We supply vacuum fittings to laboratories and equipment builders, who join KF25 pipework on fore-lines, gauges, vent valves and test rigs.
We need our own hinged clamp with a wing nut to hold two KF25 flanges together over their centering ring and O-ring.

1. Volume is 100,000 a year. This is a catalogue item in the middle of the market: cost matters, but it must look and feel well finished.
2. It must fit standard KF25 flanges: rim 40 mm across, backs tapered at 15 degrees, tube 28 mm. With the O-ring squeezed, the two rims and the ring measure 9.7 to 9.9 mm overall. Before squeezing they measure 11.0 mm.
3. It goes on and comes off sideways, by hand, with no tools and no loose pieces to handle.
4. The flanges must close metal to metal on the ring with no more than 1 N m at the nut.
5. Some users will tighten with a full hand, 2 N m. Nothing may break or take a lasting set.
6. Slackening the nut by one turn must not let the clamp come open.
7. The joint runs from high vacuum to 1.5 bar absolute and is baked at 150 C with the clamp on. The clamp stands in room air.
8. Tightened, with the wings at any angle, it must fit in 90 x 70 mm across the tube and 35 mm along it. The body itself may take 20 mm along the tube.
9. Gauges hang on thin tubes, so mass is at most 90 g.
10. It is used near clean equipment: no burrs or flaking, and it must bear wiping with isopropanol.

We have machining, presswork and assembly in house. Regular suppliers cover mouldings, forgings, castings, turned and headed parts, springs, sheet work, heat treatment, plating and standard hardware.

## Design

**What the flanges ask for**

The flange backs are 15 degree cones, so a V groove pulled inward closes them by 2 × tan 15° = 0.54 mm per millimetre of travel. The O-ring is squeezed from 5 mm to the ring's 3.9 mm web. I estimate 650 N to seat it against the pressure, still to be tested. The full 1.5 bar over a 33 mm seal is only 130 N of that.

The heavy case is the user's hand. With a torque factor of 0.22, 2 N m on an M5 thread pulls 2 / (0.22 × 0.005) = 1,800 N. That is the load case for every piece that carries the bolt's pull.

**Where to put the bolt**

The hinge pins stand 28.5 mm from the bore's axis and the bolt 31.5 mm on the other side. The flanges therefore get 60 / 28.5 = 2.1 times the bolt's pull, 3,790 N at full hand. The hinge carries the difference, 1,990 N.

Moving the bolt out by 10 mm would raise the ratio to 2.5. The length over the turning wings would then grow from 80.3 to 90.3 mm, over the limit.

**One pin or two at the hinge**

A single shared pin needs a tongue on one half and a fork on the other, so two castings, or ears lapped to one side, which pull off-centre. I give each half its own pin and join the pins with a flat link, 14.6 mm between centres, in a central slot in each ear. Both halves are then the same casting, turned over. They can shift sideways to centre on the flanges, and they swing wide open. The same cross-drilling serves both, which leaves an unused hole in the upper lug.

**Getting the bolt out of the way**

A bolt through closed holes would have to come out each time, leaving loose pieces. Instead its eye swings on a third pin in the lower lug, and the shank drops into an open fork in the upper lug. The fork is about 5.6 mm wide at its outer face, 0.3 mm a side over the shank.

An open fork could let a slack bolt slide out. Lips 1.3 mm high at the prongs' tips hold the washer. At 0.8 mm pitch, the nut must back off more than 1.6 turns before the washer can pass. Lips of 0.9 mm would give only 1.1 turns, with 0.1 mm to spare for casting tolerance and wear. The lips' 45 degree ramps then let the washer ride over.

**A groove that goes on before the O-ring is squeezed**

The groove is 9.8 mm wide at the 40 mm rim. Near the split face the flanks run almost along the closing motion, so they don't wedge there. At full width all round, they would jam on an 11.0 mm stack. The flanks therefore bear only to 48 degrees each side of the crown. Beyond that they step back and flare, to about 11.2 mm at the split face.

On the unsqueezed stack each half stands out by (11.0 − 9.8) / (2 × tan 15°) / cos 48° = 3.35 mm. At the bolt the gap grows by 6.7 × 60 / 28.5 = 14.1 mm. The bolt reaches 39.9 mm from the centre of its eye, and the nut's face sits 21.1 mm from it with the halves parallel. After the 1.3 mm lip, about 3.4 mm of bolt is left to start the nut, 0.6 mm of it chamfer.

At the other end, a 9.7 mm stack lets each half in by 0.19 mm. The halves are made with a 3.4 mm gap, and about 2.3 mm of it remains at the lugs' tips once the pull has taken up the link's 0.15 mm of play. I don't use the lugs as a stop against overtightening: 0.1 mm on the stack moves the tips by about 0.9 mm, so a stop that suits one stack would keep a thinner one from seating.

The groove's root is 43 mm across. It clears the rims by 1.3 mm even on a 9.7 mm stack, and leaves 5.25 mm of back inside the 53.5 mm ring.

**What the halves are made of**

Zinc casts well but creeps above 100 C, so the bake-out rules it out. Cast stainless steel would be stronger. But the aluminium halves make up about 54 g of the 73 g total, and in steel they would weigh about 158 g. Milled wrought aluminium would bear more, at the price of cutting 200,000 curved grooves a year.

I choose die-cast A380, drawn toward the open side of the arc. Groove, fork and link slot then need no slides. The process asks for drafted faces, rounded edges and a fork that widens toward the split face. The link slot is shaved parallel at 2.8 mm to guide the link, and the pin holes are reamed in a jig.

**The steel pieces**

- **Link:** stamped from C45, 2.66 mm thick and 9 mm wide, then hardened and nickel-plated. Across a hole it carries 1,990 / ((9 − 3.15) × 2.66) = 128 MPa.
- **Swing bolt:** cold-headed from 23MnB4 wire, with a rolled thread, hardened and nickel-plated. The M5 thread carries 1,800 / 14.2 = 127 MPa in tension.
- **Pins:** bought hardened stainless dowels, 3 m6 x 16. The bolt's pin is worst, in bending. Taking support 1 mm inside each cheek, 900 N × 2.7 mm gives about 920 MPa, which steel at 52 HRC bears, as it yields at about 1,480 MPa. Holes reamed to 2.975 mm keep them tight. The bake-out takes about 0.004 mm of at least 0.027 mm.
- **Washer:** bought stainless, 5.3 x 11 x 1. It bridges the fork and keeps the turning nut off the polished casting.

**The wing nut**

It is die-cast in A380 too, again because zinc would creep. The hub gives almost 10 mm of thread. The wings span 29.4 mm, so 1 N m takes about 50 N from each finger. It is nickel-plated first and tapped afterwards, so the thread keeps its size and has no plating to shed.

**Putting it together**

1. Lay the link in the lower half and press in its pin.
2. Put the bolt's eye in the lower fork and press in its pin, with the cheeks supported.
3. Set the upper half over the link and press in the last pin.
4. Drop on the washer and run on the nut.
5. Check that all three pivots swing, and close the clamp on gauge flanges.

**Check against the brief**

1. Volume and cost: the processes suit 100,000 a year, and one casting serves as both halves. Not costed: piece prices and assembly time have to be worked out before release. Look and feel are to be judged on finished samples.
2. Fit: met by geometry, with about 3.4 mm of bolt to start the nut on 11.0 mm and about 2.3 mm between the lugs on 9.7 mm, where the 32 mm bore still clears the 28 mm tube by 1.8 mm. The gap under load is to be tested.
3. On and off by hand: met for sideways fitting without tools, missed on loose pieces because of the washer. Link and upper half each swing about 180 degrees, and nut and washer stay on the bolt. The nut isn't captive, though, and can be run off the end. The washer is loose and has to be held up against the nut while the bolt swings in. The washer must be made captive under the nut, and the bolt's end upset after assembly so that the nut stays on. That takes a longer bolt, as the nut's whole thread then stays on it; its length, and the height it adds, have to be worked out.
4. Seating at 1 N m: to be tested. With friction of 0.15 on the flanks I expect 650 × tan 23.5° / 2.1 = 135 N in the bolt, about 0.15 N m.
5. Full hand, 2 N m: missed on lasting set. With friction of 0.15, the flanges prise each half's flanks apart with 3,790 / (2 × tan 23.5°) = 4.4 kN. I estimate local stress well over A380's yield of 160 MPa at the ends of the lands, and a loss of about 0.5 mm from the gap between the lugs. I expect no fracture, to be tested. At 1 N m the estimated loss is 0.01 mm. The halves must be strengthened until 2 N m leaves no set, even if thread and groove are slicker than I assume: thicker flanks and back have to be worked out within the 17 g and 3.5 mm of body width still free and clear of the turning wings, or the halves forged in a stronger aluminium at a higher price. I still specify finger-tight, never pliers.
6. One turn slack: met on nominal sizes, as 1.3 − 0.8 = 0.5 mm of lip still holds the washer. A clamp that slips open on a line above room pressure could hurt someone, so I allow 0.3 mm of that for casting tolerance and wear together. Whether cast and worn lips still hold the washer is to be tested.
7. Pressure and bake-out: the clamp touches no process gas. A380 stands 150 C better than zinc, but its creep there under load isn't shown, and has to be worked out with the stronger halves. Leak-tightness, and the grip left after a bake, are to be tested.
8. Size: met as modelled, about 81 x 63 mm across the tube and 29.4 mm along it; body 16.5 mm. The longer bolt and a thicker back have to share the 7 mm of height left, which is still to be checked.
9. Mass: met as modelled, 73 g. To be checked again with the stronger halves and the longer bolt.
10. Cleanliness: pieces are tumbled, then polished or plated, and the bought ones are stainless. Freedom from burrs isn't shown: the nut is tapped after plating, and its thread is countersunk only at the bearing face, so the top must get a countersink too. Wiping with isopropanol: met, as every piece is bare or plated metal. Shedding is to be tested, also of nickel where the bolt's end is upset.

The model that follows still has the weaker halves, the loose nut and washer, and no countersink at the top of the nut's thread. I won't release the clamp until all three are changed, as the brief needs each of them.

design.py (build123d, millimetres) builds the pieces and their assembly, and ends with product, the parts list, where each made piece names the folder of its shop programs. Its other words: bodies: what moves as one, the first standing still; joins: how the copies of a body hold; joints: a tree, each at 0 in the pose drawn; after: joints that move first; holds_by: the pair that keeps a setting, or hand, or load; stops: copies that meet at the end of a range; order: each copy with the way it comes from, and how far; show: about six seconds of the product at work; stands: false if it is held, hung or bolted down; mounted: what a wall, door or bench holds; comes_out: pulls right out; part_of: the larger machine; yearly: how many are made in a year; spec: the ratings, loads, sizes and flows of such a product.

FILE: design.py
"""KF25 hinged clamp with swing bolt and wing nut."""
from math import asin, atan2, degrees, radians, tan

from build123d import *


# Groove: KF25 clamp, ISO 2861
FLANGE_D = 40
GROOVE_W = 9.8  # at the flanges' rim
FLANK = 15
BORE_D = 32
ROOT_D = 43
ROOT_R = 1.8
LAND_ANGLE = 48  # the flanks bear this far to each side of the crown; the lands end radially
RAMP_ANGLE = 2
END_ANGLE = 87  # just past the split face
RELIEF = 0.4  # the flanks stand back by this at the ramp's foot,
END_RELIEF = 0.7  # and by this at the split face, to pass flanges whose O-ring is not yet squeezed

# Clamp half: origin on the bore's axis, crown toward +z
RING_D = 53.5
THICK = 16.5  # at the split face
SPLIT_Z = 1.7  # half the gap between the halves when they sit on flanges
FACE_DRAFT = 1
DRAFT = 2
EDGE_R = 1
MOUTH_R = 1.5
EAR_R = 5.6
EAR_SLOPE = 12
EAR_BLEND = 5
HINGE_X = 28.5
PIVOT_X = -31.5
PIN_Z = SPLIT_Z + EAR_R
LUG_X = -38
LUG_Z = 12.8
LUG_BLEND = 2
LIP_R = 1.5
LIP_H = 1.3  # the lips keep the washer on the fork until the nut is a turn and a half loose,
LIP_SLOPE = 45  # and it then rides over them
SEAT_D = 11.2  # room for the washer behind the lips
FORK_W = 5.5
FORK_X = -26
SLOT_W = 2.8  # parallel, so that the link guides the halves
SLOT_X = 23.2  # at the split face
SLOT_LEAN = 3
SLOT_R = 0.4
EJECTOR_D = 3
EJECTOR_DEPTH = 0.15
EJECTOR_X = 25
EJECTOR_Y = 5.3

# Dowel pins, ISO 8734 3 m6 x 16, tight in both cheeks
PIN_D = 3
PIN_L = 16
PIN_CHAMFER = 0.3
PIN_HOLE = 2.975  # reamed undersize, to stay tight when the casting is hot
HOLE_SINK = 3.3

# Link
LINK_T = 2.66
LINK_W = 9
LINK_HOLE = 3.15
LINK_PITCH = 2 * PIN_Z

# Swing bolt, M5 x 0.8: origin in the eye
BOLT_D = 5
PITCH = 0.8
BOLT_L = 39.9
THREAD_L = 26
TIP = 0.6
EYE_D = 8.5
EYE_T = 5.2
EYE_HOLE = 3.2
NECK_R = 1.5

# Washer, bought
WASHER_D = 11
WASHER_BORE = 5.3
WASHER_T = 1

# Wing nut, M5, of aluminium so that it holds through a bake-out: origin on the bearing face
HUB_D = 10.2
HUB_TOP_D = 9
HUB_H = 10
HUB_CROWN = 0.3
HUB_R = 0.7
NUT_SINK = 5.6
SPAN = 29.4
NUT_H = 21.5
WING_T = 3.2  # at the tips
WING_TAPER = 2.5  # each face, thickening toward the hub
WING_GAP = 10.2
WING_FOOT = 0.3
WING_ARC = 28
WING_CORNER = 1.2
WING_EDGE_R = 0.9
WING_DRAFT = 3
RECESS_RIM = 1.7
RECESS_Z = 12.2
RECESS_FOOT_R = 2
RECESS_TOP_R = 0.8
RECESS_DEPTH = 0.5
RECESS_SLOPE = 45

LINK_LEAN = 6
NUT_TURN = -10

ON_BASE = (Align.CENTER, Align.CENTER, Align.MIN)


def slope(angle):
    return tan(radians(angle))


def half_form():
    """The outside of a half: lug with its lip, ring and ear, with drafted faces and rounded rims."""
    lip_z = LUG_Z + LIP_H - LIP_R
    lip_x = LUG_X + (lip_z - SPLIT_Z) * slope(DRAFT) + LIP_R
    with BuildPart() as form:
        with BuildSketch(Plane.XZ) as outline:
            with BuildLine():
                nose = CenterArc((HINGE_X, PIN_Z), EAR_R, 0, 90 - EAR_SLOPE)
                back = PolarLine(nose @ 1, HINGE_X / 2, 180 - EAR_SLOPE)
                lip = CenterArc((lip_x, lip_z), LIP_R, 90 - LIP_SLOPE, 90 + LIP_SLOPE - DRAFT)
                ramp = Line(lip @ 0, ((lip @ 0).X + ((lip @ 0).Y - LUG_Z) / slope(LIP_SLOPE), LUG_Z))
                end = PolarLine(lip @ 1, LUG_Z, -90 - DRAFT)
                Polyline(back @ 1, (0, LUG_Z), ramp @ 1)
                Polyline(end @ 1, (HINGE_X + EAR_R, (end @ 1).Y), nose @ 0)
            make_face()
            Circle(RING_D / 2)
            fillet(outline.vertices().sort_by_distance((-RING_D / 2, LUG_Z))[0], LUG_BLEND)
            fillet(outline.vertices().sort_by_distance(back @ 0.5)[0], EAR_BLEND)
            fillet(outline.vertices().sort_by_distance(ramp @ 1)[0], LIP_H / 2)
        extrude(amount=THICK, both=True)
        for way in (-1, 1):
            split(bisect_by=Plane((0, way * THICK / 2, SPLIT_Z), z_dir=(0, way, slope(FACE_DRAFT))), keep=Keep.BOTTOM)
        faces = form.faces().sort_by(Axis.Y)
        fillet([e for e in faces[0].edges() + faces[-1].edges() if e.center().Z > 0], EDGE_R)
        with Locations((PIVOT_X, 0, LUG_Z)):
            Cone(SEAT_D / 2, SEAT_D / 2 + LIP_R / slope(LIP_SLOPE), LIP_R, align=ON_BASE, mode=Mode.SUBTRACT)
    return form.part


def underside():
    """The room under a half: the gap, the bore and the round of the ear's nose."""
    with BuildPart() as room:
        with BuildSketch(Plane.XZ) as side:
            with BuildLine():
                nose = RadiusArc((HINGE_X, SPLIT_Z), (HINGE_X + EAR_R, PIN_Z), -EAR_R)
                Polyline(nose @ 1, (RING_D, PIN_Z), (RING_D, -RING_D), (-RING_D, -RING_D), (-RING_D, SPLIT_Z), nose @ 0)
            make_face()
            Circle(BORE_D / 2)
            fillet([v for v in side.vertices() if abs(v.X) < BORE_D / 2], MOUTH_R)
        extrude(amount=2 * THICK, both=True)
    return room.part


def groove_section(angle=0, relief=0):
    """The groove's section at an angle from the crown."""
    with BuildSketch() as section:
        flank = [(d / 2, GROOVE_W / 2 + relief + (FLANGE_D - d) / 2 * slope(FLANK)) for d in (ROOT_D + relief, BORE_D - 2)]
        Polygon(*flank, *[(r, -y) for r, y in reversed(flank)], align=None)
        fillet(section.vertices().group_by(Axis.X)[-1], ROOT_R)
    return section.sketch.rotate(Axis.Y, angle - 90)


def groove_end():
    """The room beyond a land: a ramp that starts inside the groove, then a flare to the split face."""
    foot = LAND_ANGLE + RAMP_ANGLE
    with BuildPart() as end:
        loft([groove_section(LAND_ANGLE - RAMP_ANGLE / 4, -RELIEF / 4), groove_section(foot, RELIEF)])
        loft([groove_section(foot + (END_ANGLE - foot) * k / 4, RELIEF + (END_RELIEF - RELIEF) * k / 4) for k in range(5)])
    return end.part


def pin_mouths():
    y = THICK / 2 - EAR_R * slope(FACE_DRAFT)
    return [Plane((x, way * y, PIN_Z), z_dir=(0, way, 0)) for x in (PIVOT_X, HINGE_X) for way in (-1, 1)]


def make_clamp_half(machined=True):
    with BuildPart() as half:
        add(half_form())
        add(underside(), mode=Mode.SUBTRACT)
        # Groove, relieved toward both ends
        revolve(groove_section(), Axis.Y, mode=Mode.SUBTRACT)
        with PolarLocations(0, 2):
            add(groove_end(), mode=Mode.SUBTRACT)
        # Fork for the bolt
        with BuildSketch(Plane.XY.offset(LUG_Z + LIP_R)):
            with Locations((FORK_X - THICK / 2, 0)):
                SlotOverall(THICK, FORK_W)
        extrude(amount=SPLIT_Z - LUG_Z - LIP_R, taper=-DRAFT, mode=Mode.SUBTRACT)
        with Locations((0, 0, SPLIT_Z)):
            with GridLocations(2 * EJECTOR_X, 2 * EJECTOR_Y, 2, 2):
                Cylinder(EJECTOR_D / 2, 2 * EJECTOR_DEPTH, mode=Mode.SUBTRACT)
        if machined:
            # Slot for the link
            with BuildSketch(Pos(SLOT_X, 0, SPLIT_Z) * Rot(0, SLOT_LEAN, 0)):
                RectangleRounded(THICK, SLOT_W, SLOT_R, align=(Align.MIN, Align.CENTER))
            extrude(amount=THICK, both=True, mode=Mode.SUBTRACT)
            with Locations(*pin_mouths()):
                CounterSinkHole(PIN_HOLE / 2, HOLE_SINK / 2, THICK / 2, 90)
    return half.part


def make_link():
    with BuildPart() as link:
        with BuildSketch():
            SlotCenterToCenter(LINK_PITCH, LINK_W, rotation=90)
            with GridLocations(0, LINK_PITCH, 1, 2):
                Circle(LINK_HOLE / 2, mode=Mode.SUBTRACT)
        extrude(amount=LINK_T)
    return link.part


def make_swing_bolt():
    with BuildPart() as bolt:
        with BuildSketch(Plane.XZ) as section:
            Circle(EYE_D / 2)
            Rectangle(BOLT_D, BOLT_L, align=(Align.CENTER, Align.MIN))
            fillet(section.vertices().filter_by_position(Axis.Y, 1, EYE_D), NECK_R)
            chamfer(section.vertices().group_by(Axis.Y)[-1], TIP)
            split(bisect_by=Plane.YZ)
        revolve(axis=Axis.Z)
        Box(2 * EYE_D, EYE_T, 3 * BOLT_L, mode=Mode.INTERSECT)
        with Locations(Plane.XZ):
            Hole(EYE_HOLE / 2)
    return bolt.part


def make_washer():
    with BuildPart() as washer:
        Cylinder(WASHER_D / 2, WASHER_T, align=ON_BASE)
        Hole(WASHER_BORE / 2)
    return washer.part


def make_wing_nut(tapped=True):
    side = Plane((0, -WING_T / 2, NUT_H), x_dir=(1, 0, 0), z_dir=(0, -1, slope(WING_TAPER)))
    with BuildPart() as nut:
        # One side of both wings
        with BuildSketch(Plane.XZ) as wings:
            with BuildLine():
                rim = RadiusArc((HUB_TOP_D / 2, WING_FOOT), (SPAN / 2, NUT_H), -WING_ARC)
                Polyline(rim @ 1, (WING_GAP / 2, NUT_H), (WING_GAP / 2, HUB_H - HUB_R), (0, HUB_H - HUB_R))
                Line((0, WING_FOOT), rim @ 0)
                mirror(about=Plane.YZ)
            make_face()
            fillet([v for v in wings.vertices() if abs(v.X) > 1], WING_CORNER)
        extrude(amount=WING_T)
        draft(nut.faces().filter_by(lambda f: abs(f.normal_at().Y) < 0.5), Plane.XZ, WING_DRAFT)
        split(bisect_by=side, keep=Keep.BOTTOM)
        fillet(nut.faces().sort_by(Axis.Y)[0].edges(), WING_EDGE_R)
        # Finger recesses, which follow the rim
        with BuildSketch(side.shift_origin(side.from_local_coords((0, -NUT_H)))) as recess:
            with Locations((WING_GAP / 2 + RECESS_RIM, RECESS_Z)):
                Rectangle(SPAN, NUT_H - RECESS_RIM - RECESS_Z, align=Align.MIN)
            with Locations(rim.arc_center):
                Circle(WING_ARC - RECESS_RIM, mode=Mode.INTERSECT)
            fillet(recess.vertices().group_by(Axis.Y)[0], RECESS_FOOT_R)
            fillet(recess.vertices().group_by(Axis.Y)[-1], RECESS_TOP_R)
            mirror(about=Plane.YZ)
        extrude(amount=-RECESS_DEPTH, taper=RECESS_SLOPE, mode=Mode.SUBTRACT)
        mirror(about=Plane.XZ)
        # Hub
        with BuildSketch(Plane.YZ) as hub:
            Polygon((0, 0), (HUB_D / 2, 0), (HUB_TOP_D / 2, HUB_H), (0, HUB_H + HUB_CROWN), align=None)
            fillet(hub.vertices().sort_by_distance((HUB_D, HUB_H))[0], HUB_R)
        revolve(axis=Axis.Z)
        if tapped:
            with Locations(Plane.YX):
                CounterSinkHole(BOLT_D / 2, NUT_SINK / 2, NUT_H, 90)
    return nut.part


def make_pin():
    with BuildPart() as pin:
        Cylinder(PIN_D / 2, PIN_L, align=ON_BASE)
        chamfer(pin.edges().filter_by(GeomType.CIRCLE), PIN_CHAMFER)
    return pin.part


CENTRE = Vector(0, 0, RING_D / 2)
LOWER_PIN = CENTRE + (HINGE_X, 0, -PIN_Z)
PIVOT_PIN = CENTRE + (PIVOT_X, 0, -PIN_Z)
UPPER_PIN = LOWER_PIN + Vector(0, 0, LINK_PITCH).rotate(Axis.Y, -LINK_LEAN)
REACH = UPPER_PIN - (CENTRE + (LUG_X, 0, -SPLIT_Z))
TILT = degrees(atan2(REACH.Z, REACH.X) - asin(EAR_R / REACH.length))
UPPER = Pos(UPPER_PIN) * Rot(0, -TILT, 0) * Pos(-HINGE_X, 0, -PIN_Z)
BOLT_WAY = Vector(0, 0, 1).rotate(Axis.Y, -TILT)
SEAT = (UPPER_PIN - PIVOT_PIN).dot(BOLT_WAY) + LUG_Z - PIN_Z

if __name__ == "__main__":
    half, pin = make_clamp_half(), make_pin()
    on_bolt = Pos(PIVOT_PIN) * Rot(0, -TILT, 0)
    assembly = Compound(children=[
        Pos(CENTRE) * Rot(180, 0, 0) * half,  # Clamp half-1
        UPPER * half,  # Clamp half-2
        Pos((LOWER_PIN + UPPER_PIN) / 2) * Rot(90, 0, LINK_LEAN) * Pos(0, 0, -LINK_T / 2) * make_link(),  # Link-1
        *[Pos(at) * Rot(90, 0, 0) * Pos(0, 0, -PIN_L / 2) * pin for at in (LOWER_PIN, UPPER_PIN, PIVOT_PIN)],  # Pin
        on_bolt * make_swing_bolt(),  # Swing bolt-1
        on_bolt * Pos(0, 0, SEAT) * make_washer(),  # Washer-1
        on_bolt * Pos(0, 0, SEAT + WASHER_T) * Rot(0, 0, NUT_TURN) * make_wing_nut(),  # Wing nut-1
    ])

LOOSE = 7 * 360  # the washer can pass the lips, on flanges too
LIFT = LOOSE / 360 * PITCH
NUT_OFF = round((BOLT_L - SEAT - WASHER_T) / PITCH * 360)
SWING_IN = -7  # the shank meets the root of the upper fork
SWING_END = 204  # and of the lower one
LINK_END = 186  # the link meets the end of the lower slot
OPEN_END = 177  # and of the upper one
FREE = {"nut": LOOSE, "washer": LIFT, "swing": 90}
ON_FLANGES = PIN_Z + LUG_Z - SEAT  # the washer stands so much higher when both halves are on one centre
HAND_TORQUE = 2  # N m
BOLT_PULL = 1800  # N at that torque

product = {
    "name": "KF25 hinged clamp with wing nut",
    "yearly": 100000,
    "pieces": {
        "Clamp half": {"folder": "clamp_half", "material": "aluminium A380", "finish": "polished aluminium"},
        "Link": {"folder": "link", "material": "steel C45", "finish": "nickel"},
        "Swing bolt": {"folder": "swing_bolt", "material": "bolt steel 23MnB4", "finish": "nickel",
                       "threads": [{"male": True, "d": BOLT_D, "pitch": PITCH, "from": [0, 0, BOLT_L], "to": [0, 0, BOLT_L - THREAD_L]}]},
        "Washer": {"bought": "flat washer M5, 5.3 x 11 x 1, stainless A2", "material": "stainless steel 304", "finish": "stainless"},
        "Wing nut": {"folder": "wing_nut", "material": "aluminium A380", "finish": "nickel",
                     "threads": [{"male": False, "d": BOLT_D, "pitch": PITCH, "from": [0, 0, 0], "to": [0, 0, HUB_H]}]},
        "Pin": {"bought": "hardened dowel pin 3 m6 x 16, stainless C1, ISO 8734", "material": "stainless steel 420, 52 HRC", "finish": "stainless"},
    },
    "bodies": {
        "lower half": ["Clamp half-1", "Pin-1", "Pin-3"],
        "link": ["Link-1"],
        "upper half": ["Clamp half-2", "Pin-2"],
        "bolt": ["Swing bolt-1"],
        "washer": ["Washer-1"],
        "nut": ["Wing nut-1"],
    },
    "joins": [["Pin-1", "Clamp half-1", "press"], ["Pin-2", "Clamp half-2", "press"], ["Pin-3", "Clamp half-1", "press"]],
    # The three hinges swing freely once the nut is loose; tight, its self-locking thread holds them all
    "joints": [
        {"name": "swing", "type": "hinge", "on": "lower half", "moves": "bolt", "at": PIVOT_PIN, "axis": [0, -1, 0],
         "range": [SWING_IN, SWING_END], "after": {"nut": LOOSE, "washer": LIFT}, "holds_by": "hand"},
        {"name": "nut", "type": "screw", "on": "bolt", "moves": "nut", "at": PIVOT_PIN, "axis": BOLT_WAY, "pitch": PITCH,
         "range": [0, NUT_OFF], "comes_out": True},
        # The washer is free on the shank between lug and nut
        {"name": "washer", "type": "slide", "on": "bolt", "moves": "washer", "at": PIVOT_PIN + BOLT_WAY * SEAT, "axis": BOLT_WAY,
         "range": [0, LIFT], "after": {"nut": LOOSE}},
        {"name": "link", "type": "hinge", "on": "lower half", "moves": "link", "at": LOWER_PIN, "axis": [0, 1, 0],
         "range": [0, LINK_END], "after": FREE, "holds_by": "hand"},
        {"name": "open", "type": "hinge", "on": "link", "moves": "upper half", "at": UPPER_PIN, "axis": [0, 1, 0],
         "range": [-LINK_LEAN, OPEN_END], "after": FREE | {"link": LINK_LEAN}, "holds_by": ["Washer-1", "Clamp half-2"]},
    ],
    "stops": [
        {"joint": "nut", "at": 0, "between": ["Wing nut-1", "Washer-1"]},
        {"joint": "washer", "at": 0, "between": ["Washer-1", "Clamp half-2"]},
        {"joint": "washer", "at": LIFT, "between": ["Washer-1", "Wing nut-1"]},
        {"joint": "swing", "at": SWING_IN, "between": ["Swing bolt-1", "Clamp half-2"]},
        {"joint": "swing", "at": SWING_END, "between": ["Swing bolt-1", "Clamp half-1"]},
        {"joint": "link", "at": 0, "between": ["Link-1", "Clamp half-1"]},
        {"joint": "link", "at": LINK_END, "between": ["Link-1", "Clamp half-1"]},
        {"joint": "open", "at": -LINK_LEAN, "between": ["Clamp half-2", "Clamp half-1"]},
        {"joint": "open", "at": OPEN_END, "between": ["Clamp half-2", "Link-1"]},
    ],
    "order": [
        {"put": ["Clamp half-1"]},
        {"put": ["Link-1"], "from": [1, 0, 0], "travel": 20},
        {"put": ["Pin-1"], "from": [0, -1, 0], "travel": 20},
        {"put": ["Swing bolt-1"], "from": [-1, 0, 0], "travel": 20},
        {"put": ["Pin-3"], "from": [0, -1, 0], "travel": 20},
        {"put": ["Clamp half-2"], "from": BOLT_WAY, "travel": 40},
        {"put": ["Pin-2"], "from": [0, -1, 0], "travel": 20},
        {"put": ["Washer-1"], "from": BOLT_WAY, "travel": 30},
        {"put": ["Wing nut-1"], "from": BOLT_WAY, "travel": 30},
    ],
    "show": [
        {"move": {"nut": LOOSE}, "seconds": 1.2},
        {"move": {"swing": 10, "washer": LIFT / 2}, "seconds": 0.3},
        {"move": {"swing": 110, "washer": LIFT}, "seconds": 0.6},
        {"move": {"link": 25, "open": 50}, "seconds": 1},
        {"move": {"link": LINK_LEAN, "open": TILT - LINK_LEAN}, "seconds": 1},
        {"move": {"swing": -TILT}, "seconds": 0.8},
        {"move": {"nut": ON_FLANGES / PITCH * 360, "washer": ON_FLANGES}, "seconds": 1.1},
    ],
    "stands": False,
    "mounted": ["Clamp half-1"],  # both halves hang on the flanges that they clamp
    "part_of": "vacuum line",
    "spec": {
        "mates": [["Clamp half-1", "KF25 clamp", CENTRE, [0, -1, 0]], ["Clamp half-2", "KF25 clamp", UPPER.position, [0, -1, 0]]],
        # The clamp stands in air: pressures and bake-out are those of the joint, with an FKM O-ring
        "vacuum": [], "wetted": [], "mbar": 1e-8, "bar": 1.5, "range_c": [-10, 200], "bake_c": 150,
        "size": [82, THICK, 60], "grams": 70,
        "loads": [{"joint": "nut", "newton_metres": HAND_TORQUE},
                  {"on": "Clamp half-2", "newtons": round(BOLT_PULL * (HINGE_X - PIVOT_X) / HINGE_X), "way": BOLT_WAY,
                   "at": (UPPER * Pos(0, 0, ROOT_D / 2)).position}],
    },
}
